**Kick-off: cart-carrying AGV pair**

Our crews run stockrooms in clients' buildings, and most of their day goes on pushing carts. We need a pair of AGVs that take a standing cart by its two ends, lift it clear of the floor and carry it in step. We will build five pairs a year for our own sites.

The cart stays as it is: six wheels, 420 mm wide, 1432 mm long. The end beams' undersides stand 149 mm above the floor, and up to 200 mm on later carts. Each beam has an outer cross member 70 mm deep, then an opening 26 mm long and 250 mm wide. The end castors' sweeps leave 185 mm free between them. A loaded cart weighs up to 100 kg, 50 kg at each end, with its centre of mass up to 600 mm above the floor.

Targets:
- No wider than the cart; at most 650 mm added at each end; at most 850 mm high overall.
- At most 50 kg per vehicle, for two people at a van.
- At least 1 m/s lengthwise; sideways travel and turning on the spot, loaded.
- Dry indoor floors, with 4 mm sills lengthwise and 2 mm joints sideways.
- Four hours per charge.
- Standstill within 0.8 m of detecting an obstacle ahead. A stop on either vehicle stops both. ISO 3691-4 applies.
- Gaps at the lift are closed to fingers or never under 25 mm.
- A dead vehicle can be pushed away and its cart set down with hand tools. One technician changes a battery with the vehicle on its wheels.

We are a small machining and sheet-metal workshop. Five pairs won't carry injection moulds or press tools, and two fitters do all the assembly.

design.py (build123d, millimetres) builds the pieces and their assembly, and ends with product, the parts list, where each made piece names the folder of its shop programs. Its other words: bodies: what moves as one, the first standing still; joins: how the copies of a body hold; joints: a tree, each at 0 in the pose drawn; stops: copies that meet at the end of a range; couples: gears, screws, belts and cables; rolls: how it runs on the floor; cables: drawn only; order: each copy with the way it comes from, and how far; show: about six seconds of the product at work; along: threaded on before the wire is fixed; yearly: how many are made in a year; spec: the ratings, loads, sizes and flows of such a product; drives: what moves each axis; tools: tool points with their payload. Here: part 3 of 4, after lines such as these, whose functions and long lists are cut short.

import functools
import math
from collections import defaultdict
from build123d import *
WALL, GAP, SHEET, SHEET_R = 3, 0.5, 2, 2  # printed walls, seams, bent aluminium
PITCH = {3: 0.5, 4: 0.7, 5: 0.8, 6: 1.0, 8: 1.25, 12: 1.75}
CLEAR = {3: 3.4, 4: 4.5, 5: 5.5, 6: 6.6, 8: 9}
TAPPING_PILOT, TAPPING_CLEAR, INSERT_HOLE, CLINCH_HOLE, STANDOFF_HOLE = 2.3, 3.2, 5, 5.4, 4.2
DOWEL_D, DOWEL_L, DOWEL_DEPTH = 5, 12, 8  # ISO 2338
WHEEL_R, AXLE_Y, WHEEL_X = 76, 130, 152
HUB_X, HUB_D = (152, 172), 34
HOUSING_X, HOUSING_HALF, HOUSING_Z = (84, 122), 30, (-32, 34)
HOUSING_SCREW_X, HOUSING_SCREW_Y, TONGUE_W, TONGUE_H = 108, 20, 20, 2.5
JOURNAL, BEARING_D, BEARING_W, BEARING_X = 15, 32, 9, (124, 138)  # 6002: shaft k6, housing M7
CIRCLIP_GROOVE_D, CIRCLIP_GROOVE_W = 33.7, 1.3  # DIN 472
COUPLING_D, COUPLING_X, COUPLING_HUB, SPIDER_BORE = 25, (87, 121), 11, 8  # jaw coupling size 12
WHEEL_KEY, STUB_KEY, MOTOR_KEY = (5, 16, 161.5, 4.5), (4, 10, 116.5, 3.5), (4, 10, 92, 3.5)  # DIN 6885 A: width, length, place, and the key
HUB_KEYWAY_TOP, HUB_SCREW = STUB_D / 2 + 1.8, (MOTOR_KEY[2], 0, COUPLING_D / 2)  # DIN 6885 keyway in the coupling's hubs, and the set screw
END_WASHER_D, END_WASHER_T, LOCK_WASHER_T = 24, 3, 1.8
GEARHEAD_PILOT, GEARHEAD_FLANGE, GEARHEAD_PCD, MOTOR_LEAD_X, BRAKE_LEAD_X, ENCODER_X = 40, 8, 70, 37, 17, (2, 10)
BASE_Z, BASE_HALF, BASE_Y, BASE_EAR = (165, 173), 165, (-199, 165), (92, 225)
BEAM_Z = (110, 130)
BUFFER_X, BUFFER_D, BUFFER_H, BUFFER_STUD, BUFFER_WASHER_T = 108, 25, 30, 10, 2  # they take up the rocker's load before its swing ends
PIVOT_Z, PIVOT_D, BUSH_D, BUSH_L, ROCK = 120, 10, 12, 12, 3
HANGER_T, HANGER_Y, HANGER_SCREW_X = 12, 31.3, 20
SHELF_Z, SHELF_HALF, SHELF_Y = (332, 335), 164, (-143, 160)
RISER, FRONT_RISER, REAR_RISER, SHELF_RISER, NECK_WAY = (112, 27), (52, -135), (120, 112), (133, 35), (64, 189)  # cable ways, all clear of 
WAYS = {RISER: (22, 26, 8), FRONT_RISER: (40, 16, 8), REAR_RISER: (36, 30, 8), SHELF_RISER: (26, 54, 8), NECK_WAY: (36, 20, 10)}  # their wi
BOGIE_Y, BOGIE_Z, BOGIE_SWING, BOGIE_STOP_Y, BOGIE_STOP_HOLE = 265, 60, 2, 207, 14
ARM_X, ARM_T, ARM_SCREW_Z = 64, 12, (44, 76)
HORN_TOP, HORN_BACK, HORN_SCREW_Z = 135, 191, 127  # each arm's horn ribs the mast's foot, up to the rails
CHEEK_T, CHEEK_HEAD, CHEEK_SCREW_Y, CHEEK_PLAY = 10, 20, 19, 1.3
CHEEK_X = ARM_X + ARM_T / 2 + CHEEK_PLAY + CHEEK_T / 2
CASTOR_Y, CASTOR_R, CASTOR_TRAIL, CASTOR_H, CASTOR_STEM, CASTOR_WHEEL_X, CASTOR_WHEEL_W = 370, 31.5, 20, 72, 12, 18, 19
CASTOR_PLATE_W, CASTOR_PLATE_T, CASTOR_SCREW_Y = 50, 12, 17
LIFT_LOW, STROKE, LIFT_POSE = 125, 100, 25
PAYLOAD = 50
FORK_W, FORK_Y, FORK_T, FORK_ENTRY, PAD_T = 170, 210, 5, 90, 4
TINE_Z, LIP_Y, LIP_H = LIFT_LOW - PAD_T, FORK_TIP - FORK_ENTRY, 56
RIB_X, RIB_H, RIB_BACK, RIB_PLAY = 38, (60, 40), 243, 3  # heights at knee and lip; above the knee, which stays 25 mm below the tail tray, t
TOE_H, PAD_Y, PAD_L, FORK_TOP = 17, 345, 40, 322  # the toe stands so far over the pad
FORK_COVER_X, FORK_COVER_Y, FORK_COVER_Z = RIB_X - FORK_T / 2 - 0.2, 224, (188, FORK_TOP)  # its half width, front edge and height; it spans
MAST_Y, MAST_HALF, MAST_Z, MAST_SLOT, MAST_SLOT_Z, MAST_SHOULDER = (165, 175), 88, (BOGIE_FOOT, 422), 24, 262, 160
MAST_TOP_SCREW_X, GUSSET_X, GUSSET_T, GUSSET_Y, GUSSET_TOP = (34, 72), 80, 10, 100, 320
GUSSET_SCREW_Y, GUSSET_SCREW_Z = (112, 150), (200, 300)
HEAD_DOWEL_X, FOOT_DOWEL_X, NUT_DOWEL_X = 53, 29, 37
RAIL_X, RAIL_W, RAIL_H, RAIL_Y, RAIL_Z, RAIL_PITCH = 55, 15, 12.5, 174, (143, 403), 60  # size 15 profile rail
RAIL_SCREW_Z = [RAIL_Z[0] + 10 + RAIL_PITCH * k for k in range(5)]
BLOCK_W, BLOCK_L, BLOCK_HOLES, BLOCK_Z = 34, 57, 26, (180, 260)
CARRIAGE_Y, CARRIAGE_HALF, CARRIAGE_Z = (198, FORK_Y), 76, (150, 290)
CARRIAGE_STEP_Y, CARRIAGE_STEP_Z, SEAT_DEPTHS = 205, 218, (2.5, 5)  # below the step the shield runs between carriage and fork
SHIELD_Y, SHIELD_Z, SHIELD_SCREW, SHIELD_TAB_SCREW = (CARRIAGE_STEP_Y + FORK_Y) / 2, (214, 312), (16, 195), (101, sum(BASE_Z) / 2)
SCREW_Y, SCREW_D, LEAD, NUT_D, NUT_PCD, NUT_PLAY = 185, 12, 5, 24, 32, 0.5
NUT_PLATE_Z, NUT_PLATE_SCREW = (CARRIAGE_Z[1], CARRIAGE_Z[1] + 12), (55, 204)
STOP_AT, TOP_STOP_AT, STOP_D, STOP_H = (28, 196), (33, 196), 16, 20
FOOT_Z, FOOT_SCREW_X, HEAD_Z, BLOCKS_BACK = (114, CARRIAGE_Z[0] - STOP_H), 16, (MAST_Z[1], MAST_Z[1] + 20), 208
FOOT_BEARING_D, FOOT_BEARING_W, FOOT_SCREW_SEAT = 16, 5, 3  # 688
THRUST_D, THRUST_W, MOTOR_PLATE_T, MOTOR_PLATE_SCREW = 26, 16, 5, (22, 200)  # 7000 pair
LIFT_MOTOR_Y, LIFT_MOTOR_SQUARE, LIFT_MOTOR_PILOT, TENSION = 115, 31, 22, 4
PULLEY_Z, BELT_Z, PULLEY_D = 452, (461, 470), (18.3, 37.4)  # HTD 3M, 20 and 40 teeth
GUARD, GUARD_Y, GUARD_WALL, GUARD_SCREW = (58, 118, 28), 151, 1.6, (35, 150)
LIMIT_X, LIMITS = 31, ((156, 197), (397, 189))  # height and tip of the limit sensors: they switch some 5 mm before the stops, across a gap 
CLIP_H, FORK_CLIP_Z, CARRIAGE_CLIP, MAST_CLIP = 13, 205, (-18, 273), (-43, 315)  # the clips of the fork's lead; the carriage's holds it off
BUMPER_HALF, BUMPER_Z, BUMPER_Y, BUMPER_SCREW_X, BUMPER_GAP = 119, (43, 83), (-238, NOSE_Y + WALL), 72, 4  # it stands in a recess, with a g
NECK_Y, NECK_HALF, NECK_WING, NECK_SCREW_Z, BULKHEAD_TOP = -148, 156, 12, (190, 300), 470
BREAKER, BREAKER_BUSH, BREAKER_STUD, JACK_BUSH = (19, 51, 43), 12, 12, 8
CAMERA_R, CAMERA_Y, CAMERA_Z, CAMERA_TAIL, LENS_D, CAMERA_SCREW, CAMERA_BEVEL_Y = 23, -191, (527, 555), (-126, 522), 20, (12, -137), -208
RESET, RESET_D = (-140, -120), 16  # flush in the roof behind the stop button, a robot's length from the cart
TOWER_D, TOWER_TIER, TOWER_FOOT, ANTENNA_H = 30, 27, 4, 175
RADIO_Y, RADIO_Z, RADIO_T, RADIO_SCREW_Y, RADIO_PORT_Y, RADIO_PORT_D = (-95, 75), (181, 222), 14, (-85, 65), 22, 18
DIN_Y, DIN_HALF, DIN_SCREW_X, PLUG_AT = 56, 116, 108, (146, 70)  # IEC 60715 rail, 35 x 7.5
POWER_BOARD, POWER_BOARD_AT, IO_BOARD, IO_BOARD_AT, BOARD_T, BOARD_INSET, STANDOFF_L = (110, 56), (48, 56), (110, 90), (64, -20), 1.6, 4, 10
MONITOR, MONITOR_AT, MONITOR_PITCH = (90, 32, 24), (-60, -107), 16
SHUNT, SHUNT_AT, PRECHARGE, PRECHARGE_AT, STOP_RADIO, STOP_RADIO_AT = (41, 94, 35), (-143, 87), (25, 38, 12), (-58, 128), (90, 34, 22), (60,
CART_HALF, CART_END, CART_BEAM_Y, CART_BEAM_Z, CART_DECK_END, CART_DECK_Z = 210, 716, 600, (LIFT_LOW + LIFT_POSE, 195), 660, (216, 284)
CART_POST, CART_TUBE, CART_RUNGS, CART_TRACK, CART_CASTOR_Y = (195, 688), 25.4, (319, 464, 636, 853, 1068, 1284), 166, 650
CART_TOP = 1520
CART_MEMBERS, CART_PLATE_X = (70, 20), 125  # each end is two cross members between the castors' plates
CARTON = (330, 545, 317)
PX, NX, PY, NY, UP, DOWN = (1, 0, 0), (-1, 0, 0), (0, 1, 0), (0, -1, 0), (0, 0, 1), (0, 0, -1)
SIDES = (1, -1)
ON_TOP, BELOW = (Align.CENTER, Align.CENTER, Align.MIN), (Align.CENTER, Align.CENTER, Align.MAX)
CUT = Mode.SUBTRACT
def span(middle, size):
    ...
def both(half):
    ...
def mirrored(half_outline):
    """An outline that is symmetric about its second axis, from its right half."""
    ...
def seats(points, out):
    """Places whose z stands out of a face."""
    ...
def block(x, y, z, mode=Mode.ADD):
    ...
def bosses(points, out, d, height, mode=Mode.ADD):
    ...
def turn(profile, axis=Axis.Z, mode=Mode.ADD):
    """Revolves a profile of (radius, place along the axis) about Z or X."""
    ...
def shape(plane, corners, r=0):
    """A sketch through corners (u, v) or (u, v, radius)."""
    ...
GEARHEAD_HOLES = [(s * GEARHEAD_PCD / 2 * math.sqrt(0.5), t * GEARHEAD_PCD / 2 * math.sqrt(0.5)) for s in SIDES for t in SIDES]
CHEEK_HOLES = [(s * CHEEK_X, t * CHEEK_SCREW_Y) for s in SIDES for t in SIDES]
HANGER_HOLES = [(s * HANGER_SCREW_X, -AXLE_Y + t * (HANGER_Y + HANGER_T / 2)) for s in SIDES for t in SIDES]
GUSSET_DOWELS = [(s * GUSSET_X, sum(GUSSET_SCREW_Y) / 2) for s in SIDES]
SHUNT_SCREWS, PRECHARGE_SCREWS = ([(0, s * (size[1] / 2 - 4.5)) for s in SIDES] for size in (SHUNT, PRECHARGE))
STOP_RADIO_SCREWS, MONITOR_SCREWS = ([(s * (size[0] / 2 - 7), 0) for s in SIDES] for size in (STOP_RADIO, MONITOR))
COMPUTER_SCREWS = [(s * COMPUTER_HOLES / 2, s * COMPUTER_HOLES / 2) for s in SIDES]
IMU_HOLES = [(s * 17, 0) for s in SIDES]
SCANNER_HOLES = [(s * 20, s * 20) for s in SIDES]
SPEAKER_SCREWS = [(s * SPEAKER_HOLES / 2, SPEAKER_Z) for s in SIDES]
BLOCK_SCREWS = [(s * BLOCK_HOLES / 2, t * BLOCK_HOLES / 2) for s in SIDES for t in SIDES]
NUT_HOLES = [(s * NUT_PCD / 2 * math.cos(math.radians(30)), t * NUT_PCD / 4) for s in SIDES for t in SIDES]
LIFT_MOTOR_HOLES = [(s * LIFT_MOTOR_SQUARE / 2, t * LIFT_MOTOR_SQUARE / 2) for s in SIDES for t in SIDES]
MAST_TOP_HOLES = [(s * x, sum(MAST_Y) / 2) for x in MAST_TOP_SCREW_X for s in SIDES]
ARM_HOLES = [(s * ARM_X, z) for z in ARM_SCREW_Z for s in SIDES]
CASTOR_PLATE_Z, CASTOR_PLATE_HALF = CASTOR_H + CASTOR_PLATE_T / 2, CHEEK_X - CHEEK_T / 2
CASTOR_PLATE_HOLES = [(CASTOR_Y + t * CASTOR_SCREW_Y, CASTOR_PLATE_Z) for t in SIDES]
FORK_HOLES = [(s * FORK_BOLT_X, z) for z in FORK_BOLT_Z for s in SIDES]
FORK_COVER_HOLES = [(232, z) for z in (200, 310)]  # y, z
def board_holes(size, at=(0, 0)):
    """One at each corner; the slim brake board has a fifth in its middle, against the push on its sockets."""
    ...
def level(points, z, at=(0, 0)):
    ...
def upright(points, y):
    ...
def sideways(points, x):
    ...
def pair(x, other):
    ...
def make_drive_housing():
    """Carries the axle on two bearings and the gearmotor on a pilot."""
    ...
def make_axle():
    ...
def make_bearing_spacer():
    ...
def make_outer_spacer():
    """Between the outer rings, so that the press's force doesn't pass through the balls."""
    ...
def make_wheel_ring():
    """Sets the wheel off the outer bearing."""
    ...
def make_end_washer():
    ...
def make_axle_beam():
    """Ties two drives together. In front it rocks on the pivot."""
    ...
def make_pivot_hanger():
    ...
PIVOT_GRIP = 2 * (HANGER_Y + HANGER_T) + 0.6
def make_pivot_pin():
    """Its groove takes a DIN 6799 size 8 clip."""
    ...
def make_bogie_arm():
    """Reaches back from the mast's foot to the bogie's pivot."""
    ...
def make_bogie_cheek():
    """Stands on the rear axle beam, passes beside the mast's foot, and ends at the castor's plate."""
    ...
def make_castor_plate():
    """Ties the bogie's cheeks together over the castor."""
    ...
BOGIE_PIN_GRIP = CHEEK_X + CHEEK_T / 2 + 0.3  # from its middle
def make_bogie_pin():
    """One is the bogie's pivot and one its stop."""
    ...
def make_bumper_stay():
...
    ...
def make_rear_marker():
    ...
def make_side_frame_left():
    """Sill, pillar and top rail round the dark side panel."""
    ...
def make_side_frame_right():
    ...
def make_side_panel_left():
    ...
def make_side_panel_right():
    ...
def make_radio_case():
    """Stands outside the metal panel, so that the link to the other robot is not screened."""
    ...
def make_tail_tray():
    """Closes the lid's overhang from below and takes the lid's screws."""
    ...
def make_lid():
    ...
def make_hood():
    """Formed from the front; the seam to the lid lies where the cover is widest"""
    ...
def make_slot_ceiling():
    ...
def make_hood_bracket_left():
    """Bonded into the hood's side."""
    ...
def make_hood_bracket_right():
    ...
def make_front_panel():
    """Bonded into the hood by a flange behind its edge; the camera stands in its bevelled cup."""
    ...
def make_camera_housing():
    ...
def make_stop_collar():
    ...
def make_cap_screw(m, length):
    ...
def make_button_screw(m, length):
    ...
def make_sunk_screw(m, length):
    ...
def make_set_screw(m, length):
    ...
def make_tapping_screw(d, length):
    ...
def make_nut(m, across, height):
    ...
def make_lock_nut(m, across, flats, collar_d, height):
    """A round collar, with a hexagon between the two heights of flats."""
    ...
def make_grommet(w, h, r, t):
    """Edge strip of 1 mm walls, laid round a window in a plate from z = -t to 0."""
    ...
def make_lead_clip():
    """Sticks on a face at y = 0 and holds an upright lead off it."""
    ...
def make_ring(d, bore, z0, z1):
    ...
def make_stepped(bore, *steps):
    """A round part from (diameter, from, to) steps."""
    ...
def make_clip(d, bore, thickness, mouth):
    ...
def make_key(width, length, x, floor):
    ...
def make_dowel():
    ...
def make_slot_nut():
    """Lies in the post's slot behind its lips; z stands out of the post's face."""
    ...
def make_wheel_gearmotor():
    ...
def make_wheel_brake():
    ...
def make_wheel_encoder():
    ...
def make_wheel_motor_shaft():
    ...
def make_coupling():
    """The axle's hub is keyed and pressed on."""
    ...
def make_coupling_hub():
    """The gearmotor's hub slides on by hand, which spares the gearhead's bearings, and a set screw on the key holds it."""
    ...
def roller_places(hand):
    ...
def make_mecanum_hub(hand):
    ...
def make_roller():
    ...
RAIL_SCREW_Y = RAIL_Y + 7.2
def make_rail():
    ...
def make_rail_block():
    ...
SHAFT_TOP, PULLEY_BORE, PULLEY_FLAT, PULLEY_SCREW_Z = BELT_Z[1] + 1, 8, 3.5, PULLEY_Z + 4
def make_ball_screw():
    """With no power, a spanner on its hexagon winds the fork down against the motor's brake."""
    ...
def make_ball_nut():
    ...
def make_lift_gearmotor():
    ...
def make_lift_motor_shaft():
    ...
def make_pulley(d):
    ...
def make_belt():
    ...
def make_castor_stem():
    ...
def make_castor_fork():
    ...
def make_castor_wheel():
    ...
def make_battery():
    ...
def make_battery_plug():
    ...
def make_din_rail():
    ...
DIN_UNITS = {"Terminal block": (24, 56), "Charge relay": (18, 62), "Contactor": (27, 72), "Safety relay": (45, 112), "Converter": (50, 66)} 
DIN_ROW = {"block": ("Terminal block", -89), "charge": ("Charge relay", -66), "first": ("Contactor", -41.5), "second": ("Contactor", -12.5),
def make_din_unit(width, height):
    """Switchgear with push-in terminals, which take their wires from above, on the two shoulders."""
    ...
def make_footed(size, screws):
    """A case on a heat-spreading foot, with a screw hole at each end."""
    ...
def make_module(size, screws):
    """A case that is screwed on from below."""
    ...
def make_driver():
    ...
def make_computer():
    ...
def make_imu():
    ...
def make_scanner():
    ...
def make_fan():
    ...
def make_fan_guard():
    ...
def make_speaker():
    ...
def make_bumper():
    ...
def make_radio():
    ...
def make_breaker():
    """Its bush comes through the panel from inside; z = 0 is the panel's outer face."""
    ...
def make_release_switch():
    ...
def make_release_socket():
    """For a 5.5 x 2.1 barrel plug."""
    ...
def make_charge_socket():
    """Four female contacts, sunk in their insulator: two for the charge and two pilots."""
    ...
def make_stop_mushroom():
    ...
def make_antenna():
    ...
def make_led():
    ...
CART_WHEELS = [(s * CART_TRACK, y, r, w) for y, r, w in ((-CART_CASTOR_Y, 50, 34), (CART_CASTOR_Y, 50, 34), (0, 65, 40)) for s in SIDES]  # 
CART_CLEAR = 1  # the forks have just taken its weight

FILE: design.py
def make_cart_chassis():
    z0, z1 = CART_BEAM_Z
    with BuildPart() as part:
        for s in SIDES:
            block(both(CART_HALF), (s * CART_BEAM_Y, s * CART_END), CART_BEAM_Z)
            block(both(CART_PLATE_X), (s * (CART_BEAM_Y + CART_MEMBERS[1]), s * (CART_END - CART_MEMBERS[0])), CART_BEAM_Z, CUT)
            block(both(CART_HALF - 24), (s * (CART_END - 8), s * CART_END), (z0 + 5, z1 - 5), CUT)
            block(span(s * 120, 30), both(CART_BEAM_Y), (z1 - 1, CART_DECK_Z[0]))
            block(span(s * 120, 30), (-CART_BEAM_Y - 20, -CART_BEAM_Y), (z1 - 1, CART_DECK_Z[0]))
            block(span(s * 120, 30), (CART_BEAM_Y, CART_BEAM_Y + 20), (z1 - 1, CART_DECK_Z[0]))
        block(both(CART_HALF - 10), both(55), (z0, z1))
    return part.part


def make_cart_deck():
    z0, z1 = CART_DECK_Z
    low = CART_BEAM_Z[1]
    side = [(55, low), (75, z0), (530, z0), (560, low), (CART_DECK_END, low), (CART_DECK_END, z1)]
    with BuildPart() as part:
        extrude(shape(Plane.YZ, mirrored(side)), CART_HALF, both=True)
        fillet(part.faces().sort_by(Axis.Z)[-1].edges(), 8)
        block(both(CART_HALF - 40), both(CART_DECK_END - 30), (0, z0), CUT)
    return part.part


def make_cart_end_frame():
    x, r, bend = CART_POST[0], CART_TUBE / 2, 80
    with BuildPart() as part:
        with BuildLine(Plane.XZ) as path:
            FilletPolyline((-x, CART_BEAM_Z[1]), (-x, CART_TOP), (x, CART_TOP), (x, CART_BEAM_Z[1]), radius=bend)
        with BuildSketch(Plane((-x, 0, CART_BEAM_Z[1]))):
            Circle(r)
        sweep(path=path.line)
        bosses([(-x, 0, z) for z in CART_RUNGS], PX, 14, 2 * x)
    return part.part


def make_cart_fork(r, width, trail):
    top, axle = CART_BEAM_Z[0], r + CART_CLEAR
    with BuildPart() as part:
        bosses([(0, 0, top)], DOWN, 66, top - 2 * r - 6)
        for x in (width / 2 + 2, -width / 2 - 5):
            extrude(shape(Plane.YZ.offset(x), [(-34, top - 6), (trail - 13, axle - 13, 9), (trail + 13, axle - 13, 9), (34, top - 6)]), 3)
        bosses([(-width / 2 - 12, trail, axle)], PX, 14, width + 24)
    return part.part


def make_cart_tyre(r, width):
    with BuildPart() as part:
        Cylinder(r, width, rotation=(0, 90, 0))
        fillet(part.edges().filter_by(GeomType.CIRCLE), 10)
        bosses([(-width, 0, 0)], PX, 2 * r - 30, 2 * width, CUT)
    return part.part


def make_cart_hub(r, width):
    h = width / 2
    with BuildPart() as part:
        turn([(7, -h - 2), (12, -h - 2), (14, 5 - h), (r - 19, 5 - h), (r - 18, -h), (r - 15, -h), (r - 15, h), (r - 18, h), (r - 19, h - 5), (14, h - 5), (12, h + 2), (7, h + 2)], Axis.X)
    return part.part


def make_plain(x, y, z):
    with BuildPart() as part:
        Box(x, y, z, align=ON_TOP)
    return part.part


def make_carton():
    w, length, h = CARTON
    with BuildPart() as part:
        Box(w, length, h, align=ON_TOP)
        chamfer(part.edges(), 3)
        block(both(1), both(length), (h - 1.5, h), CUT)
    return part.part


# ---------------------------------------------------------------- parts list

WHITE, DARK, BLACK, BRIGHT, STEEL = "#eceef4 paint", "#54585e paint", "black plastic", "anodised aluminium", "blackened steel"
PLATE, BENT = "aluminium 6061-T6", "aluminium 5052-H32"
pieces, shapes = {}, {}


def made(name, make, material, finish):
    pieces[name], shapes[name] = {"folder": make.__name__[5:], "material": material, "finish": finish}, make


def bought(name, sold_as, make, *sizes, **facts):
    pieces[name], shapes[name] = {"bought": sold_as, **facts}, functools.partial(make, *sizes)
    return name


def threads(male, d, points, way, length, pitch=None):
    return [{"male": male, "d": d, "pitch": pitch or PITCH[d], "from": list(p), "to": list(Vector(p) + Vector(way) * length)} for p in points]


ORIGIN = [(0, 0, 0)]
for name, make in (("Drive housing", make_drive_housing), ("Axle beam", make_axle_beam), ("Pivot hanger", make_pivot_hanger), ("Base plate", make_base_plate),
                   ("Lift mast", make_lift_mast), ("Mast gusset", make_mast_gusset), ("Screw head block", make_screw_head_block), ("Screw foot block", make_screw_foot_block),
                   ("Lift motor plate", make_lift_motor_plate), ("Carriage", make_carriage), ("Nut plate", make_nut_plate), ("Shelf pillar", make_shelf_pillar), ("Scanner plate", make_scanner_plate)):
    made(name, make, PLATE, BRIGHT)
for name, make in (("Axle", make_axle), ("Bearing spacer", make_bearing_spacer), ("Wheel ring", make_wheel_ring), ("End washer", make_end_washer), ("Pivot pin", make_pivot_pin)):
    made(name, make, "steel C45", STEEL)
for name, make in (("Fork", make_fork), ("Fork rib", make_fork_rib), ("Fork lip", make_fork_lip)):
    made(name, make, "mild steel S235", "black paint")
for name, make in (("Driver shelf", make_driver_shelf), ("Computer shelf", make_computer_shelf), ("Battery tray", make_battery_tray), ("Battery strap", make_battery_strap)):
    made(name, make, BENT, "aluminium")
for name, make in (("Front skirt left", make_front_skirt_left), ("Front skirt right", make_front_skirt_right), ("Rear skirt left", make_rear_skirt_left), ("Rear skirt right", make_rear_skirt_right), ("Nose", make_nose)):
    made(name, make, "ABS", DARK)
for name, make in (("Hood", make_hood), ("Lid", make_lid), ("Deck cover", make_deck_cover), ("Side frame left", make_side_frame_left), ("Side frame right", make_side_frame_right)):
    made(name, make, "ABS", WHITE)
made("Post", make_post, "aluminium 6063-T6", BRIGHT)
made("Bulkhead", make_bulkhead, BENT, WHITE)
made("Tail tray", make_tail_tray, BENT, WHITE)
made("Side panel left", make_side_panel_left, BENT, DARK)
made("Side panel right", make_side_panel_right, BENT, DARK)
made("Front panel", make_front_panel, "ABS", "#9a9894 paint")
made("Wheel cap", make_wheel_cap, "ABS", "#b4b6ba paint")
made("Slot floor", make_slot_floor, "ABS", "#4a4a4c plastic")
made("Slot ceiling", make_slot_ceiling, "ABS", "white plastic")
made("Hood bracket left", make_hood_bracket_left, "ABS", "white plastic")
made("Hood bracket right", make_hood_bracket_right, "ABS", "white plastic")
made("Belt guard", make_belt_guard, "ABS", BLACK)
made("Camera housing", make_camera_housing, "ABS", BLACK)
made("Radio case", make_radio_case, "ABS", "#262626 plastic")
made("Marker lens left", make_marker_lens_left, "resin", "#ff8446 plastic")
made("Marker lens right", make_marker_lens_right, "resin", "#ff8446 plastic")
made("Stop collar", make_stop_collar, "acetal (POM)", "white plastic")
made("Fork pad", make_fork_pad, "rubber NBR", "black rubber")
made("Strap pad", make_strap_pad, "foam", "black rubber")
made("Power board", make_power_board, "FR4", "green plastic")
made("IO board", make_io_board, "FR4", "green plastic")
made("Bumper stay", make_bumper_stay, PLATE, BRIGHT)
for name, make in (("Bogie arm", make_bogie_arm), ("Bogie cheek", make_bogie_cheek), ("Castor plate", make_castor_plate)):
    made(name, make, PLATE, "black anodised aluminium")
made("Bogie pin", make_bogie_pin, "steel C45", STEEL)
made("Outer spacer", make_outer_spacer, "steel C45", STEEL)
made("Lift shield", make_lift_shield, BENT, DARK)
made("Rear marker", make_rear_marker, "resin", "#f2a8a8 plastic")
made("Brake board", make_brake_board, "FR4", "green plastic")
made("Fork cover", make_fork_cover, BENT, "black paint")

WHEEL_MOTOR = "flat brushless servo motor 24 V 100 W with 20:1 gearhead, spring brake and 1000-line encoder"
LIFT_MOTOR = "brushless servo motor 24 V 60 W with 5:1 gearhead, spring brake and encoder"
COUPLING = "jaw coupling 25 x 34, steel hubs 11 long, bores 12 with DIN 6885 keyways, one H7 and tapped M4, 9 N m, 18 N m peak"
MECANUM, BALL_SCREW, GUIDE = "mecanum wheel 152 x 50, bore 15 with keyway", "ball screw 12 x 5 with flange nut, ends machined", "profile rail guide size 15, 260 long, with two blocks"
THRUST, CASTOR, TOWER_LAMP = "pair of angular-contact bearings 7000 DB 10 x 26 x 16", "low twin-wheel swivel castor 63 mm, 100 kg, polyurethane treads, with M12 stem", "signal tower 24 V 3 W, 30 mm, five tiers"
STOP_SWITCH, CART = "emergency stop switch 22 mm, two break contacts 24 V 3 A", "six-wheel stockroom cart"
bought("Wheel gearmotor", WHEEL_MOTOR, make_wheel_gearmotor, finish="steel", grams=940)
bought("Wheel brake", WHEEL_MOTOR, make_wheel_brake, finish=STEEL, grams=150)
bought("Wheel encoder", WHEEL_MOTOR, make_wheel_encoder, finish=BLACK, grams=20)
bought("Wheel motor shaft", WHEEL_MOTOR, make_wheel_motor_shaft, finish="steel", grams=28)
bought("Coupling", COUPLING, make_coupling, finish=STEEL, material="steel", grams=48)
bought("Coupling hub", COUPLING, make_coupling_hub, finish=STEEL, material="steel", grams=32, threads=threads(False, 4, [HUB_SCREW], DOWN, COUPLING_D / 2 - HUB_KEYWAY_TOP))
bought("Wheel hub left-hand", MECANUM, make_mecanum_hub, -1, finish="aluminium", material="aluminium", grams=480)
bought("Wheel hub right-hand", MECANUM, make_mecanum_hub, 1, finish="aluminium", material="aluminium", grams=480)
bought("Wheel roller", MECANUM, make_roller, finish="black rubber", grams=30)
bought("Axle bearing inner", "BEARING 6002", make_ring, 20.4, JOURNAL, 0, BEARING_W)
bought("Axle bearing outer", "BEARING 6002", make_ring, BEARING_D, 20.4, 0, BEARING_W)
bought("Circlip", "circlip DIN 472 32 x 1.2", make_clip, CIRCLIP_GROOVE_D - 0.04, 27, 1.2, 7, finish=STEEL, material="spring steel", grams=2, flexible=True)
bought("Lock washer", "wedge-lock washer pair DIN 25201 M6", make_ring, 10.8, 6.5, 0, LOCK_WASHER_T, finish="zinc steel", material="steel", grams=1)
bought("Key", "parallel key DIN 6885 A 5 x 5 x 16", make_key, *WHEEL_KEY, finish="steel", material="steel C45", grams=3)
bought("Coupling key", "parallel key DIN 6885 A 4 x 4 x 10", make_key, *STUB_KEY, finish="steel", material="steel C45", grams=1)
bought("Dowel", f"ISO2338 {DOWEL_D}x{DOWEL_L}", make_dowel)
bought("Pivot bush", "flanged polymer bush 10 x 12 x 12", make_stepped, PIVOT_D + 0.02, (BUSH_D, -BUSH_L + 1, 0), (18, 0, 1), finish="grey plastic", material="acetal (POM)", grams=1)
bought("Pivot clip", "DIN6799 8", make_clip, 16, 8, 1, 6.5, flexible=True)
bought("Rocker buffer", f"rubber buffer {BUFFER_D} x {BUFFER_H}, 70 Shore A, with M6 stud", make_stepped, 0, (6, -BUFFER_STUD, 0), (BUFFER_D, 0, BUFFER_H), finish="black rubber", grams=27, threads=threads(True, 6, ORIGIN, DOWN, BUFFER_STUD))
bought("Buffer washer", "extra-large washer ISO 7094 M6, 22 x 2", make_ring, 22, CLEAR[6], 0, BUFFER_WASHER_T, finish="zinc steel", material="steel", grams=5)
bought("Lift stop", "rubber buffer 16 x 20 with M4 stud", make_stepped, 0, (4, -6, 0), (STOP_D, 0, STOP_H), finish="black rubber", grams=8, threads=threads(True, 4, ORIGIN, DOWN, 6))
bought("Rail", GUIDE, make_rail, finish="steel", material="steel", grams=325)
bought("Rail block", GUIDE, make_rail_block, finish="steel", material="steel", grams=150, threads=threads(False, 4, upright(BLOCK_SCREWS, CARRIAGE_Y[0]), NY, 7))
bought("Ball screw", BALL_SCREW, make_ball_screw, finish="steel", material="steel", grams=280, threads=threads(True, 10, [(0, 0, PULLEY_Z - 2)], DOWN, 10, 1))
bought("Ball nut", BALL_SCREW, make_ball_nut, finish="steel", material="steel", grams=140)
bought("Thrust bearing inner", THRUST, make_ring, 17, 10, 0, THRUST_W, finish="steel", material="steel", grams=14)
bought("Thrust bearing outer", THRUST, make_ring, THRUST_D, 17.04, 0, THRUST_W, finish="steel", material="steel", grams=28)
bought("Foot bearing inner", "BEARING 688", make_ring, 10.6, 8, 0, FOOT_BEARING_W)
bought("Foot bearing outer", "BEARING 688", make_ring, FOOT_BEARING_D, 10.6, 0, FOOT_BEARING_W)
bought("Screw locknut", "self-locking bearing nut M10 x 1", make_lock_nut, 10, 16, (0.5, 8), 15, 8, finish=STEEL, material="steel", grams=9, threads=threads(False, 10, ORIGIN, UP, 8, 1))
bought("Lift gearmotor", LIFT_MOTOR, make_lift_gearmotor, finish="black paint", grams=900, threads=threads(False, 4, level(LIFT_MOTOR_HOLES, 0), DOWN, 9))
bought("Lift motor shaft", LIFT_MOTOR, make_lift_motor_shaft, finish="steel", grams=24)
for name, teeth, d, grams in (("Motor pulley", 20, PULLEY_D[0], 12), ("Screw pulley", 40, PULLEY_D[1], 38)):
    bought(name, f"timing pulley HTD 3M, {teeth} teeth, bore 8", make_pulley, d, finish="aluminium", material="aluminium", grams=grams, threads=threads(False, 4, [(9, 0, PULLEY_SCREW_Z)], NX, 5))
bought("Lift belt", "timing belt HTD 231-3M-9", make_belt, finish="black rubber", material="rubber CR", grams=6)
bought("Castor stem", CASTOR, make_castor_stem, finish="zinc steel", material="steel", grams=55, threads=threads(True, CASTOR_STEM, [(0, 0, CASTOR_H + CASTOR_PLATE_T)], DOWN, CASTOR_PLATE_T))
bought("Castor fork", CASTOR, make_castor_fork, finish="zinc steel", material="steel", grams=170)
bought("Castor wheel", CASTOR, make_castor_wheel, finish=BLACK, material="PA6", grams=62)
bought("Fan nut", "ISO10511 M4", make_lock_nut, 4, 7, (0, 3.2), 6.5, 5)
for name, sold_as in (("Proximity sensor", "inductive sensor M8 x 45, range 2 mm on any metal, 24 V 10 mA"), ("Cart sensor", "diffuse optical sensor M8 x 45, range 30 mm, 24 V 15 mA")):
    bought(name, sold_as, make_stepped, 0, (8, -45, 0), finish="chrome", grams=18, threads=threads(True, 8, ORIGIN, DOWN, 45, 1))
bought("Sensor nut", "ISO4035 M8x1", make_nut, 8, 13, 4)
bought("Slot nut", "T-slot nut M5 for slot 6, with spring ball", make_slot_nut, finish="zinc steel", material="steel", grams=3, threads=threads(False, 5, [(0, 0, -0.6)], DOWN, 5.2))
bought("Washer", "ISO7089 M5", make_ring, 10, 5.3, 0, 1)
bought("Clinch nut", "CLINCH M4", make_stepped, 4, (CLINCH_HOLE, -0.9, 0), (7.9, 0, 2))
bought("Standoff", f"STANDOFF M3x{STANDOFF_L}", make_ring, STANDOFF_HOLE, 3, 0, STANDOFF_L)
bought("Insert", "INSERT M4x8", make_ring, INSERT_HOLE, 4, -8, 0)
GROMMETS = {RISER: ("Base side grommet", BASE_Z), FRONT_RISER: ("Base front grommet", BASE_Z), SHELF_RISER: ("Shelf side grommet", SHELF_Z), REAR_RISER: ("Shelf rear grommet", SHELF_Z), NECK_WAY: ("Bulkhead grommet", (0, SHEET))}
for way, (name, (low, high)) in GROMMETS.items():
    bought(name, f"grommet strip for {high - low} mm plate, cut for a window {WAYS[way][0]} x {WAYS[way][1]}", make_grommet, *WAYS[way], high - low, finish="black rubber", material="rubber EPDM", grams=2)
bought("Radio grommet", f"rubber grommet for a hole of {RADIO_PORT_D} mm", make_stepped, 12, (22, -SHEET - 1.5, -SHEET), (RADIO_PORT_D, -SHEET, 0), (22, 0, 1.5), finish="black rubber", material="rubber EPDM", grams=1)
bought("Lead clip", "self-adhesive stand-off clip for a 3 mm lead", make_lead_clip, finish="white plastic", material="PA6", grams=1)
bought("Battery", "LiFePO4 battery 25.6 V 20 Ah with protection board and thermistor", make_battery, finish="#27405f plastic", grams=5200)
bought("Battery plug", "two-pole battery plug and socket SB50, 50 A", make_battery_plug, finish="#5a6fc0 plastic", grams=70)
bought("DIN rail", "top-hat rail IEC 60715 35 x 7.5", make_din_rail, finish="zinc steel", material="steel", grams=78)
for name, sold_as, finish, grams in (("Terminal block", "two-pole push-in distribution block 57 A, with blade fuses of 7.5 A and 15 A", "grey plastic", 70),
                                     ("Charge relay", "DC relay 30 V 20 A with an auxiliary contact, push-in terminals", "#e4e2dc plastic", 80),
                                     ("Contactor", "DC contactor 24 V 32 A with mirror contact, push-in terminals", "#55585c plastic", 210),
                                     ("Safety relay", "configurable two-channel safety relay 24 V 5 W with switch-edge input, monitored reset, muting and instant and delayed outputs, push-in terminals", "yellow plastic", 280),
                                     ("Converter", "DC-DC converter 24 V in, 24 V 120 W out, regulated, push-in terminals", "#33363a plastic", 230)):
    bought(name, sold_as, make_din_unit, *DIN_UNITS[name], finish=finish, grams=grams)
bought("Brake chopper", "shunt regulator 30 V with its 1.5 ohm resistor and a 90 C thermal cut-out in series, 25 W, 600 W peak", make_footed, SHUNT, SHUNT_SCREWS, finish="black paint", material="aluminium", grams=160)
bought("Precharge resistor", "power resistor 22 ohm 50 W, SOT-227", make_footed, PRECHARGE, PRECHARGE_SCREWS, finish=BLACK, grams=30)
bought("Stop radio", "two-way wireless emergency-stop module, PL d, 2.4 GHz, 24 V 2 W", make_module, STOP_RADIO, STOP_RADIO_SCREWS, finish="yellow plastic", grams=90, threads=threads(False, 3, level(STOP_RADIO_SCREWS, 0), UP, 6))
bought("Speed monitor", "safe speed, direction and standstill monitor for four encoders, PL d, 24 V 2 W", make_module, MONITOR, MONITOR_SCREWS, finish="yellow plastic", grams=90, threads=threads(False, 3, level(MONITOR_SCREWS, 0), UP, 6))
bought("Motor driver", "BLDC servo driver 24 V 10 A, 20 A peak, CAN, with separate logic supply, two safe-torque-off inputs, stop input, ready contact, brake output and encoder output", make_driver, finish="#2c2e33 paint", grams=110)
bought("Computer", "embedded computer 24 V 20 W, passively cooled, with WLAN and a TTL serial port", make_computer, finish="black paint", material="aluminium", grams=700, threads=threads(False, 3, level(COMPUTER_SCREWS, 0), UP, 6))
bought("Inertial sensor", "inertial sensor 5 V 0.3 W, USB", make_imu, finish="orange paint", grams=20, threads=threads(False, 3, level(IMU_HOLES, 0), UP, 6))
bought("Scanner", "2D laser scanner 24 V 3.6 W, 270 degrees, with two field outputs", make_scanner, finish=BLACK, grams=130, threads=threads(False, 3, level(SCANNER_HOLES, 0), UP, 6))
bought("Fan", "fan 80 x 25, 24 V 2 W", make_fan, finish=BLACK, grams=80)
bought("Finger guard", "finger guard 80 x 80", make_fan_guard, finish=BLACK, material="ABS", grams=6)
bought("Speaker", "boxed speaker 8 ohm 2 W", make_speaker, finish=BLACK, grams=45, threads=threads(False, 3, upright(SPEAKER_SCREWS, NECK_Y), NY, 7))
bought("Bumper", "safety switch edge 40 x 16 on its aluminium rail, 24 V 10 mA", make_bumper, finish="black rubber", grams=130, threads=threads(False, 4, upright(pair(BUMPER_SCREW_X, sum(BUMPER_Z) / 2), BUMPER_Y[1]), NY, 8))
bought("Radio", "single-board computer with 802.11n radio, 5 V 2 W", make_radio, finish="green plastic", grams=30)
bought("Camera", "USB camera 20 x 30, 5 V 1 W", make_stepped, 0, (LENS_D, -29.5, -1), (LENS_D - 7, -1, 0), finish="#14202e plastic", grams=20)
bought("Camera lamp", "indicator lamp 5 mm, 5 V 20 mA", make_stepped, 0, (5, -10, 0), finish="clear", grams=1)
bought("Marker LED", "LED 5", make_led)
bought("Tail lamp", "snap-in indicator lamp 16 mm, 24 V 0.5 W", make_stepped, 0, (15, -18, -4), (16.8, -4, -SHEET), (16, -SHEET, 0), (20, 0, 4), finish="red plastic", material="PC", grams=6)
bought("Range sensor", "laser range sensor M18, 24 V 1 W", make_stepped, 0, (18, -40, 0), (22, 0, 4), finish=BLACK, grams=30, threads=threads(True, 18, ORIGIN, DOWN, 40, 1))
bought("Range sensor nut", "panel nut M18 x 1", make_nut, 18, 24, 4, finish=BLACK, grams=2, threads=threads(False, 18, ORIGIN, UP, 4, 1))
bought("Panel nut", "panel nut M22 x 1", make_nut, 22, 26, 4, finish=BLACK, grams=3, threads=threads(False, 22, ORIGIN, UP, 4, 1))
PANEL_THREAD = threads(True, 22, ORIGIN, DOWN, 16, 1)
bought("Breaker", "panel-mounted toggle circuit breaker and switch 32 A, 80 V DC", make_breaker, finish=BLACK, grams=70, threads=threads(True, BREAKER_BUSH, [(0, 0, 9)], DOWN, 9 + SHEET, 1))
bought("Breaker nut", "ISO4035 M12x1", make_nut, BREAKER_BUSH, 18, 6)
bought("Reset button", "flush push button 16 mm, 24 V 2 A", make_stepped, 0, (14, -26, -12), (RESET_D, -12, 0), (18, 0, 1.2), (12, 1.2, 1.5), finish="white plastic", grams=10, threads=threads(True, RESET_D, ORIGIN, DOWN, 12, 1))
bought("Reset nut", "panel nut M16 x 1", make_nut, RESET_D, 19, 3, finish=BLACK, grams=1, threads=threads(False, RESET_D, ORIGIN, UP, 3, 1))
bought("Release socket", "JACK 5.5x2.1", make_release_socket)
bought("Release switch", "key switch 22 mm with two make contacts in series and one break contact, 24 V 3 A", make_release_switch, finish=BLACK, grams=45, threads=PANEL_THREAD)
bought("Charge socket", "touch-proof four-pole charging socket 22 mm, 30 V 20 A", make_charge_socket, finish=BLACK, grams=35, threads=PANEL_THREAD)
bought("Stop switch", STOP_SWITCH, make_stepped, 0, (21, -48, -20), (22, -20, 0), (28, 0, 3), finish="white plastic", grams=35, threads=threads(True, 22, ORIGIN, DOWN, 20, 1))
bought("Stop button", STOP_SWITCH, make_stop_mushroom, finish="#b8202e plastic", grams=8)
bought("Tower foot", TOWER_LAMP, make_stepped, 0, (22, -16, 0), (TOWER_D + 2, 0, TOWER_FOOT), finish="white plastic", grams=30, threads=PANEL_THREAD)
TIERS = {"Tower tier white": "#dcecff plastic", "Tower tier blue": "#58c4ff plastic", "Tower tier green": "#7cf0b0 plastic", "Tower tier amber": "#ffb070 plastic", "Tower tier top": "#b9b6c2 plastic"}
for name, finish in TIERS.items():
    bought(name, TOWER_LAMP, make_stepped, 0, (TOWER_D - 1.5, 0, 1.5), (TOWER_D, 1.5, TOWER_TIER + 0.5), finish=finish, grams=16)
bought("Antenna", "whip antenna 2.4 GHz with SMA bulkhead", make_antenna, finish=BLACK, grams=25, threads=threads(True, 6, ORIGIN, DOWN, 12, 0.75))
bought("Antenna nut", "ISO4035 M6x0.75", make_nut, 6, 10, 3.2)

bought("Cart chassis", CART, make_cart_chassis, finish="#a9a8a0 paint", grams=7000, prop=True)
bought("Cart deck", CART, make_cart_deck, finish="#6a6d72 plastic", grams=5000, prop=True)
bought("Cart end frame", CART, make_cart_end_frame, finish="#a4a4a2 paint", grams=4000, prop=True)
bought("Cart label holder", CART, make_plain, 34, 3, 46, finish="white plastic", grams=10, prop=True)
bought("Cart tag", CART, make_plain, 2, 190, 26, finish="#3d9c62 plastic", grams=10, prop=True)
for kind, (_, _, r, width), trail in (("castor", CART_WHEELS[0], 22), ("middle", CART_WHEELS[-1], 0)):
    bought(f"Cart {kind} fork", CART, make_cart_fork, r, width, trail, finish="zinc steel", grams=400, prop=True)
    bought(f"Cart {kind} tyre", CART, make_cart_tyre, r, width, finish="black rubber", grams=200, prop=True)
    bought(f"Cart {kind} hub", CART, make_cart_hub, r, width, finish="#16306e plastic", grams=100, prop=True)
bought("Carton", "corrugated carton, packed", make_carton, finish="#a88a5c paint", material="card", grams=5000, prop=True)


def cap(m, length):
    return bought(f"Cap screw M{m}x{length}", f"ISO4762 M{m}x{length}", make_cap_screw, m, length)


def button(m, length):
    return bought(f"Button screw M{m}x{length}", f"ISO7380 M{m}x{length}", make_button_screw, m, length)


def grub(m, length):
    return bought(f"Set screw M{m}x{length}", f"ISO4026 M{m}x{length}", make_set_screw, m, length)


SUNK_SCREW = bought("Countersunk screw M5x20", "ISO10642 M5x20", make_sunk_screw, 5, 20)
TAPPING = bought("Tapping screw", "TAPPING 2.9x9.5", make_tapping_screw, 2.9, 9.5)


# ---------------------------------------------------------------- putting it together

# Set screws, the sensors' nuts and all screws of the running gear and the lift go in with medium thread locker.
places, bodies = defaultdict(list), defaultdict(list)
joins, joints, stops, couples, drives, wheels, tools, cables = [], [], [], [], [], [], [], []
HERE = Location()


class Bench:
    """A sub-assembly: it places copies in its own frame, on its body, and notes the order in which they go in."""

    def __init__(self, title, frame, body):
        self.title, self.frame, self.body, self.steps = title, frame, body, []

    def point(self, p):
        return [round(v, 3) for v in (self.frame * Pos(*p)).position]

    def way(self, w):
        return [round(v, 5) for v in Vector(self.point(Vector(w) * 1000)).sub(self.frame.position).normalized()]

    def move(self, by):
        return [round(v * Vector(by).length, 3) for v in self.way(by)]

    def place(self, piece, at=HERE, body=None):
        places[piece].append(self.frame * at)
        copy = f"{piece}-{len(places[piece])}"
        bodies[body or self.body].append(copy)
        return copy

    def step(self, copies, way=None, travel=40, **words):
        self.steps.append({"put": list(copies), **({"from": self.way(way), "travel": travel} if way else {}), **words})

    def put(self, piece, at=HERE, way=None, travel=40, body=None, **words):
        copy = self.place(piece, at, body)
        self.step([copy], way, travel, **words)
        return copy

    def fasten(self, piece, points, out, body=None, travel=50):
        """Screws, nuts and the like, each with its z standing out of the face."""
        copies = [self.place(piece, at, body) for at in seats(points, out)]
        self.step(copies, out, travel)
        return copies

    def press(self, piece, points, out, into):
        joins.extend([copy, into, "press"] for copy in self.fasten(piece, points, out, travel=15))

    def dowel(self, points, out, into):
        """Presses dowels half into a face."""
        self.press("Dowel", [Vector(p) - Vector(out) * DOWEL_L / 2 for p in points], out, into)

    def line(self, plate, ways, at, out):
        """Lays grommet strip round a plate's cable windows; at gives a window's place on the face."""
        for u, v in ways:
            turned = HERE if out == UP else Rot(-90, 0, 0)
            copies = [self.place(GROMMETS[u, v][0], Pos(*point) * turned) for point in at(pair(u, v))]
            self.step(copies, out, 15)
            joins.extend([copy, plate, "snap"] for copy in copies)

    def aside(self, title, at=HERE, body=None):
        return Bench(f"{self.title}, {title}", self.frame * at, body or self.body)

    def take(self, group, way=None, travel=100, **words):
        self.steps.append({"group": group.title, "steps": group.steps})
        self.step(["@" + group.title], way, travel, **words)

    def hinge(self, name, at, axis, on=None, **words):
        joints.append({"name": name, "type": "hinge", "on": on or self.body, "moves": name, "at": self.point(at), "axis": self.way(axis), **words})

    def through_panel(self, piece, at, out, wall, nut="Panel nut", more=()):
        seat = seats([at], out)[0]
        self.step([self.place(name, seat * offset) for name, offset in ((piece, HERE), *more)], out, 60)
        self.fasten(nut, [Vector(at) - Vector(out) * wall], -Vector(out), travel=45)


def along_x(x):
    return Pos(x, 0, 0) * Rot(0, 90, 0)

def build_drive(bench, wheel, inward):
    """Gearmotor, coupling, axle and two bearings in their housing, as one module."""
    housing = bench.put("Drive housing")
    shaft = bench.aside("axle", body=wheel)
    axle = shaft.put("Axle")
    for k, x in enumerate(BEARING_X):
        inner, outer = shaft.place("Axle bearing inner", along_x(x)), shaft.place("Axle bearing outer", along_x(x), bench.body)
        shaft.step([inner, outer], PX, 60)
        joins.append([inner, axle, "press"])
        joins.append([outer, housing, "press"])
        if k == 0:
            shaft.put("Bearing spacer", along_x(x + BEARING_W), PX, 60)
            shaft.put("Outer spacer", along_x(x + BEARING_W), PX, 60, bench.body)
    shaft.put("Coupling key", HERE, UP, 10)
    joins.append([shaft.put("Coupling", HERE, NX, 20), axle, "press"])
    bench.take(shaft, PX, 70)
    joins.append([bench.put("Circlip", along_x(BEARING_X[1] + BEARING_W + 0.05), PX, 40), housing, "snap"])
    clock = Rot(0 if inward > 0 else 180, 0, 0)
    motor = bench.aside("gearmotor")
    unit = [motor.place(name, clock) for name in ("Wheel gearmotor", "Wheel brake", "Wheel encoder")] + [motor.place("Wheel motor shaft", HERE, wheel)]
    motor.step(unit)
    motor.put("Coupling hub", HERE, PX, 20, wheel)
    motor.fasten(grub(4, 5), [(*HUB_SCREW[:2], MOTOR_KEY[3] + MOTOR_KEY[0] + 5)], UP, wheel)
    bench.take(motor, NX, 30)
    bench.fasten(cap(4, 16), [(HOUSING_X[0] - GEARHEAD_FLANGE, y, z) for y, z in GEARHEAD_HOLES], NX)
    # 0.32 N m x 20 x 0.8 at 3000 rpm: 150 rpm, or 1.19 m/s
    drives.append({"joint": wheel, "by": [unit[0], unit[-1]], "rated": 5, "peak": 10, "speed": 900, "brake": True})


def fit_wheel(bench, wheel, hand):
    bench.put("Wheel ring", along_x(BEARING_X[1] + BEARING_W), PX, body=wheel)
    bench.put("Key", HERE, UP, 10, body=wheel)
    hub = bench.place("Wheel hub right-hand" if hand > 0 else "Wheel hub left-hand", HERE, wheel)
    rollers = [bench.place("Wheel roller", at, wheel) for at in roller_places(hand)]
    bench.step([hub, *rollers], PX, 60)
    bench.put("End washer", along_x(HUB_X[1]), PX, body=wheel)
    bench.put("Lock washer", along_x(HUB_X[1] + END_WASHER_T), PX, body=wheel)
    bench.fasten(button(6, 16), [(HUB_X[1] + END_WASHER_T + LOCK_WASHER_T, 0, 0)], PX, wheel)
    wheels.append([wheel, *rollers])


def build_bogie(robot, axle, n, beam, arms):
    """The rear axle and the castor see-saw on one pin, and the front axle rocks across it, so all four driven wheels keep their load on an uneven floor.

    With 50 kg on the fork the front wheels bear about 110 N, the rear wheels 380 N and the castor 420 N; with none, 210, 120 and 85 N. At the lift's limit of 590 N the front wheels keep 90 N.
    Its swing takes 6 mm up or down under the rear wheels, or 12 mm under the castor."""
    frame = robot.aside("bogie", body=axle.body)
    plate = frame.put("Castor plate")
    for s in SIDES:
        out = (s, 0, 0)
        frame.dowel([(s * CASTOR_PLATE_HALF, CASTOR_Y, CASTOR_PLATE_Z)], out, plate)
        frame.put("Bogie cheek", Pos(s * CHEEK_X, 0, 0), out)
        frame.fasten(button(5, 20), sideways(CASTOR_PLATE_HOLES, s * (CHEEK_X + CHEEK_T / 2)), out)
    swivel, wheel = f"castor {n}", f"castor wheel {n}"
    at = Pos(0, CASTOR_Y, 0) * Rot(0, 0, 180 * (n - 1))  # both robots' castors trail the same way
    hub = at * Pos(0, CASTOR_TRAIL, CASTOR_R)
    twins = [frame.place("Castor wheel", hub * Pos(s * CASTOR_WHEEL_X, 0, 0), wheel) for s in SIDES]
    frame.step([frame.place("Castor stem", at), frame.place("Castor fork", at, swivel), *twins], DOWN)
    frame.hinge(swivel, (0, CASTOR_Y, CASTOR_H - 12), UP)
    frame.hinge(wheel, hub.position, PX, swivel)
    wheels.append([wheel, *twins])
    axle.dowel(level(pair(CHEEK_X, 0), BEAM_Z[1]), UP, beam)
    axle.take(frame, UP)
    axle.fasten(cap(5, 30), level(CHEEK_HOLES, BEAM_Z[1] + CHEEK_HEAD), UP)
    robot.take(axle, DOWN, 130)
    for y in (BOGIE_Y, BOGIE_STOP_Y):
        pin = robot.put("Bogie pin", Pos(0, y, BOGIE_Z), PX, 180, axle.body)
        for s in SIDES:
            joins.append([robot.put("Pivot clip", Pos(0, y, BOGIE_Z) * Rot(0, 0, 90 - 90 * s) * Rot(180, 0, 0) * along_x(BOGIE_PIN_GRIP + 0.05), DOWN, 20, axle.body), pin, "snap"])
    robot.hinge(axle.body, (0, BOGIE_Y, BOGIE_Z), PX, range=[-BOGIE_SWING, BOGIE_SWING], holds_by="load")  # only an uneven floor moves it
    stops.extend({"joint": axle.body, "at": s * BOGIE_SWING, "between": [pin, arms[0]]} for s in SIDES)


def build_axle(robot, n, end, base, arms):
    """The front (-1) or rear (1) axle: two drive modules under a beam."""
    name = "front" if end < 0 else "rear"
    y, carrier = end * AXLE_Y, f"rocker {n}" if end < 0 else f"bogie {n}"
    axle = robot.aside(f"{name} axle", Pos(0, y, 0), carrier)
    axle_beam = axle.put("Axle beam")
    modules = []
    for s, side in zip(SIDES, ("left", "right")):
        wheel, at = f"{name} {side} wheel {n}", Pos(0, 0, WHEEL_R) * Rot(0, 0, 90 - 90 * s)
        module = axle.aside(f"{side} drive", at)
        build_drive(module, wheel, -end * s)
        axle.take(module, DOWN, 20)
        axle.fasten(cap(6, 30), [(s * HOUSING_SCREW_X, t * HOUSING_SCREW_Y, BEAM_Z[1]) for t in SIDES], UP)
        axle.hinge(wheel, (s * sum(BEARING_X) / 2, 0, WHEEL_R), PX)
        modules.append((axle.aside(side, at), wheel, -end * s))  # the four rollers on the floor make a diamond: each has an arm of 199 mm to turn the robot
    for bench, wheel, hand in modules:
        fit_wheel(bench, wheel, hand)
        axle.steps += bench.steps
    if end > 0:
        build_bogie(robot, axle, n, axle_beam, arms)
        return
    axle.fasten("Buffer washer", level(pair(BUFFER_X, 0), BEAM_Z[1]), UP)
    buffers = axle.fasten("Rocker buffer", level(pair(BUFFER_X, 0), BEAM_Z[1] + BUFFER_WASHER_T), UP)
    for s in SIDES:
        axle.press("Pivot bush", [(0, s * HOUSING_HALF, PIVOT_Z)], (0, s, 0), axle_beam)
    for s, place in zip(SIDES, ("rear", "front")):
        hanger = axle.aside(f"{place} hanger", Pos(0, s * (HANGER_Y + HANGER_T / 2), PIVOT_Z), robot.body)
        hanger.dowel([(0, 0, BASE_Z[0] - PIVOT_Z)], UP, hanger.put("Pivot hanger"))
        axle.take(hanger, UP, 60)
    pin_seat = Pos(0, -HANGER_Y - HANGER_T, PIVOT_Z) * Rot(-90, 0, 0)
    pin = axle.put("Pivot pin", pin_seat, NY, 100, robot.body)
    joins.append([axle.put("Pivot clip", pin_seat * Pos(0, 0, PIVOT_GRIP + 0.05), NX, 20, robot.body), pin, "snap"])
    robot.take(axle, DOWN)
    robot.fasten(SUNK_SCREW, level(HANGER_HOLES, BASE_Z[1]), UP)
    robot.hinge(carrier, (0, y, PIVOT_Z), PY, range=[-ROCK, ROCK], holds_by="load")  # only an uneven floor moves it
    stops.extend({"joint": carrier, "at": -s * ROCK, "between": [buffer, base]} for s, buffer in zip(SIDES, buffers))


def build_lift(robot, n, base):
    lift = robot.aside("lift")
    screw, motor, moving, raised = f"lift screw {n}", f"lift motor {n}", f"fork {n}", Pos(0, 0, LIFT_POSE)
    mast = lift.put("Lift mast")
    lift.dowel(upright(pair(ARM_X, BOGIE_Z) + pair(FOOT_DOWEL_X, sum(FOOT_Z) / 2), MAST_Y[1]), PY, mast)
    lift.dowel(level(pair(HEAD_DOWEL_X, sum(MAST_Y) / 2), MAST_Z[1]), UP, mast)
    lift.step([lift.place("Mast gusset", Pos(s * GUSSET_X, 0, 0)) for s in SIDES], NY)
    lift.fasten(cap(5, 20), upright([p for z in GUSSET_SCREW_Z for p in pair(GUSSET_X, z)], MAST_Y[1]), PY)
    joins.append([lift.put("Lead clip", Pos(MAST_CLIP[0], MAST_Y[0], MAST_CLIP[1]) * Rot(0, 0, 180), NY, 20), mast, "glue"])
    lift.step([lift.place("Rail", Pos(s * RAIL_X, 0, 0)) for s in SIDES], PY)
    lift.fasten(cap(4, 16), upright([p for z in RAIL_SCREW_Z for p in pair(RAIL_X, z)], RAIL_SCREW_Y), PY)
    lift.step([lift.place("Rail block", raised * Pos(s * RAIL_X, 0, z), moving) for s in SIDES for z in BLOCK_Z], UP, 260)

    foot = lift.aside("foot")
    foot_block, seat = foot.put("Screw foot block"), Pos(0, SCREW_Y, FOOT_Z[1] - FOOT_BEARING_W)
    rings = [foot.place("Foot bearing inner", seat, screw), foot.place("Foot bearing outer", seat)]
    foot.step(rings, UP)
    joins.append([rings[1], foot_block, "press"])
    low_stops = foot.fasten("Lift stop", level(pair(*STOP_AT), FOOT_Z[1]), UP)
    lift.take(foot, PY)
    lift.fasten(button(5, 16), upright(pair(FOOT_SCREW_X, sum(FOOT_Z) / 2), MAST_Y[0] + FOOT_SCREW_SEAT), NY)
    for z, tip in LIMITS:
        lift.put("Proximity sensor", seats([(LIMIT_X, tip, z)], PY)[0], NY, 50)
        lift.fasten("Sensor nut", [(LIMIT_X, MAST_Y[0], z)], NY)

    slide = lift.aside("carriage", raised, moving)
    plate = slide.aside("plate")
    carriage = plate.put("Carriage")
    plate.dowel(level(pair(NUT_DOWEL_X, NUT_PLATE_SCREW[1]), CARRIAGE_Z[1]), UP, carriage)
    joins.append([plate.put("Lead clip", Pos(CARRIAGE_CLIP[0], CARRIAGE_Y[0], CARRIAGE_CLIP[1]) * Rot(0, 0, 180), NY, 20), carriage, "glue"])
    slide.take(plate, PY)
    for kind, z, face, depth in zip((button(4, 10), cap(4, 12)), BLOCK_Z, (CARRIAGE_STEP_Y, CARRIAGE_Y[1]), SEAT_DEPTHS):
        slide.fasten(kind, upright(block_screws(z), face - depth), PY)
    spindle = slide.aside("ball screw")
    ball_screw, nut = spindle.place("Ball screw", Pos(0, SCREW_Y, -LIFT_POSE), screw), spindle.place("Ball nut", Pos(0, SCREW_Y, NUT_PLATE_Z[1]))
    spindle.step([ball_screw, nut])
    nut_plate = spindle.put("Nut plate", HERE, DOWN, 220)
    spindle.fasten(cap(4, 20), level(NUT_HOLES, NUT_PLATE_Z[1] + 10, (0, SCREW_Y)), UP, travel=25)
    slide.take(spindle, UP, 320)
    slide.fasten(cap(6, 25), level(pair(*NUT_PLATE_SCREW), NUT_PLATE_Z[1]), UP)
    lift.steps += slide.steps
    joins.append([rings[0], ball_screw, "press"])  # a push fit, 1 mm clear of the shoulder, in which the screw is free to grow

    head = lift.aside("head")
    head_block = head.put("Screw head block")
    high_stops = head.fasten("Lift stop", level(pair(*TOP_STOP_AT), HEAD_Z[0]), DOWN)
    lift.take(head, UP)
    lift.fasten(cap(5, 30), level(MAST_TOP_HOLES[2:], HEAD_Z[1]), UP)
    seat = Pos(0, SCREW_Y, HEAD_Z[1] - THRUST_W)
    rings = [lift.place("Thrust bearing inner", seat, screw), lift.place("Thrust bearing outer", seat)]
    lift.step(rings, UP, 60)
    lift.fasten("Screw locknut", [(0, SCREW_Y, HEAD_Z[1])], UP, screw)
    top = HEAD_Z[1] + MOTOR_PLATE_T
    lift.put("Lift motor plate", HERE, UP)
    lift.fasten(cap(5, 35), level(MAST_TOP_HOLES[:2], top), UP)
    lift.fasten(cap(4, 12), level(pair(*MOTOR_PLATE_SCREW), top), UP)
    seat = Pos(0, LIFT_MOTOR_Y, HEAD_Z[1])
    unit = [lift.place("Lift gearmotor", seat), lift.place("Lift motor shaft", seat, motor)]
    lift.step(unit, DOWN)
    lift.fasten(cap(4, 12), level(LIFT_MOTOR_HOLES, top, (0, LIFT_MOTOR_Y)), UP)
    pulleys = []
    for name, y, body in (("Motor pulley", LIFT_MOTOR_Y, motor), ("Screw pulley", SCREW_Y, screw)):
        pulleys.append(lift.put(name, Pos(0, y, 0), UP, body=body))
        lift.fasten(grub(4, 5), [(PULLEY_FLAT + 5, y, PULLEY_SCREW_Z)], PX, body)
        lift.hinge(body, (0, y, HEAD_Z[1] - 8), UP)
    belt = lift.put("Lift belt", in_place="threaded")  # it is lowered on together with its two flanged pulleys, then tightened in the motor's slots
    lift.put("Belt guard", HERE, UP)
    lift.fasten(button(3, 8), level(pair(*GUARD_SCREW), top + 3), UP)

    arms = []
    for s, side in zip(SIDES, ("left", "right")):
        arm = lift.aside(f"{side} arm", Pos(s * ARM_X, 0, 0))
        arms.append(arm.put("Bogie arm"))
        arm.press("Pivot bush", [(s * ARM_T / 2, BOGIE_Y, BOGIE_Z)], (s, 0, 0), arms[-1])
        lift.take(arm, PY)
    lift.fasten(button(6, 25), upright(ARM_HOLES, MAST_Y[0]), NY)
    lift.fasten(cap(5, 25), upright(pair(ARM_X, HORN_SCREW_Z), HORN_BACK), PY)

    robot.take(lift, PY, 120)
    robot.dowel(level(GUSSET_DOWELS, BASE_Z[1]), DOWN, base)
    robot.fasten(button(5, 20), level([p for y in GUSSET_SCREW_Y for p in pair(GUSSET_X, y)], BASE_Z[0]), DOWN)
    robot.put("Lift shield", HERE, PY)
    robot.fasten(button(4, 8), level(pair(*SHIELD_SCREW), FOOT_Z[0] - SHEET), DOWN)
    robot.fasten(button(4, 8), upright(pair(*SHIELD_TAB_SCREW), BASE_EAR[1] + SHEET), PY)

    fork = robot.aside("fork", raised, moving)
    blade = fork.put("Fork")
    ribs = [fork.place("Fork rib", Pos(s * RIB_X, 0, 0)) for s in SIDES]
    fork.step(ribs, UP)
    lip = fork.put("Fork lip", HERE, UP)
    joins.extend([[lip, blade, "weld"], *[[rib, other, "weld"] for rib in ribs for other in (blade, lip)]])  # MIG fillets
    pad = fork.put("Fork pad", Pos(0, PAD_Y, TINE_Z), UP)
    joins.append([pad, blade, "glue"])
    fork.put("Cart sensor", seats([(0, LIP_Y - GAP, CART_SENSOR_Z)], PY)[0], PY, 50)  # sunk, so that the cart can't strike it
    fork.fasten("Sensor nut", [(0, LIP_Y - FORK_T, CART_SENSOR_Z)], NY, travel=42)
    joins.append([fork.put("Lead clip", Pos(0, FORK_Y + FORK_T, FORK_CLIP_Z), PY, 20), blade, "glue"])
    robot.take(fork, PY)
    robot.fasten(button(8, 16), upright([(x, z + LIFT_POSE) for x, z in FORK_HOLES], FORK_Y + FORK_T), PY, moving)
    guard = robot.aside("fork cover", raised, moving)
    sheet = guard.put("Fork cover")
    for s in SIDES:
        guard.press("Clinch nut", sideways(FORK_COVER_HOLES, s * (FORK_COVER_X - SHEET)), (-s, 0, 0), sheet)
    robot.take(guard, PY)  # over the cart sensor's lead
    for s in SIDES:
        robot.fasten(button(4, 10), sideways([(y, z + LIFT_POSE) for y, z in FORK_COVER_HOLES], s * (RIB_X + FORK_T / 2)), (s, 0, 0), moving)

    name, reach = f"lift {n}", [-LIFT_POSE, STROKE - LIFT_POSE]  # the pad goes from 125 to 225 mm
    joints.append({"name": name, "type": "slide", "on": robot.body, "moves": moving, "at": robot.point((0, SCREW_Y, NUT_PLATE_Z[1])), "axis": list(UP), "range": reach})
    stops.extend([{"joint": name, "at": reach[0], "between": [carriage, low_stops[0]]}, {"joint": name, "at": reach[1], "between": [nut_plate, high_stops[0]]}])
    couples.append({"follows": screw, "drive": name, "ratio": -360 / LEAD, "between": [ball_screw, nut], "unit": True})
    couples.append({"follows": motor, "drive": screw, "between": pulleys, "belt": belt})
    # 0.19 N m x 5 x 2 on a 5 mm lead, 70% of it through: 1670 N, which the driver's current limit holds to 590 N at the pad; 3000 rpm gives 25 mm/s
    drives.append({"joint": name, "by": unit, "rated": 1600, "peak": 2400, "speed": 25, "brake": True})
    tools.append({"on": pad, "at": fork.point((0, PAD_Y, LIFT_LOW)), "payload_kg": PAYLOAD})
    return arms


def mount_board(bench, piece, size, at, shelf, underside):
    points = board_holes(size, at)
    copies = [bench.place("Standoff", Pos(x, y, underside)) for x, y in points]
    bench.step(copies, DOWN, 15)
    joins.extend([copy, shelf, "press"] for copy in copies)
    bench.put(piece, Pos(*at, underside + STANDOFF_L), UP)
    bench.fasten(button(3, 6), level(points, underside + STANDOFF_L + BOARD_T), UP)


def build_switchgear(robot):
    z = BASE_Z[1]
    rail = robot.put("DIN rail", Pos(0, DIN_Y, z), UP, 160)
    robot.fasten(button(4, 8), level(pair(DIN_SCREW_X, DIN_Y), z + 1), UP)
    for name, x in DIN_ROW.values():
        joins.append([robot.put(name, Pos(x, DIN_Y, z), UP, 160), rail, "snap"])
    for name, at, screws in (("Brake chopper", SHUNT_AT, SHUNT_SCREWS), ("Precharge resistor", PRECHARGE_AT, PRECHARGE_SCREWS)):
        robot.put(name, Pos(*at, z), UP, 160)
        robot.fasten(button(4, 8), level(screws, z + 2, at), UP)
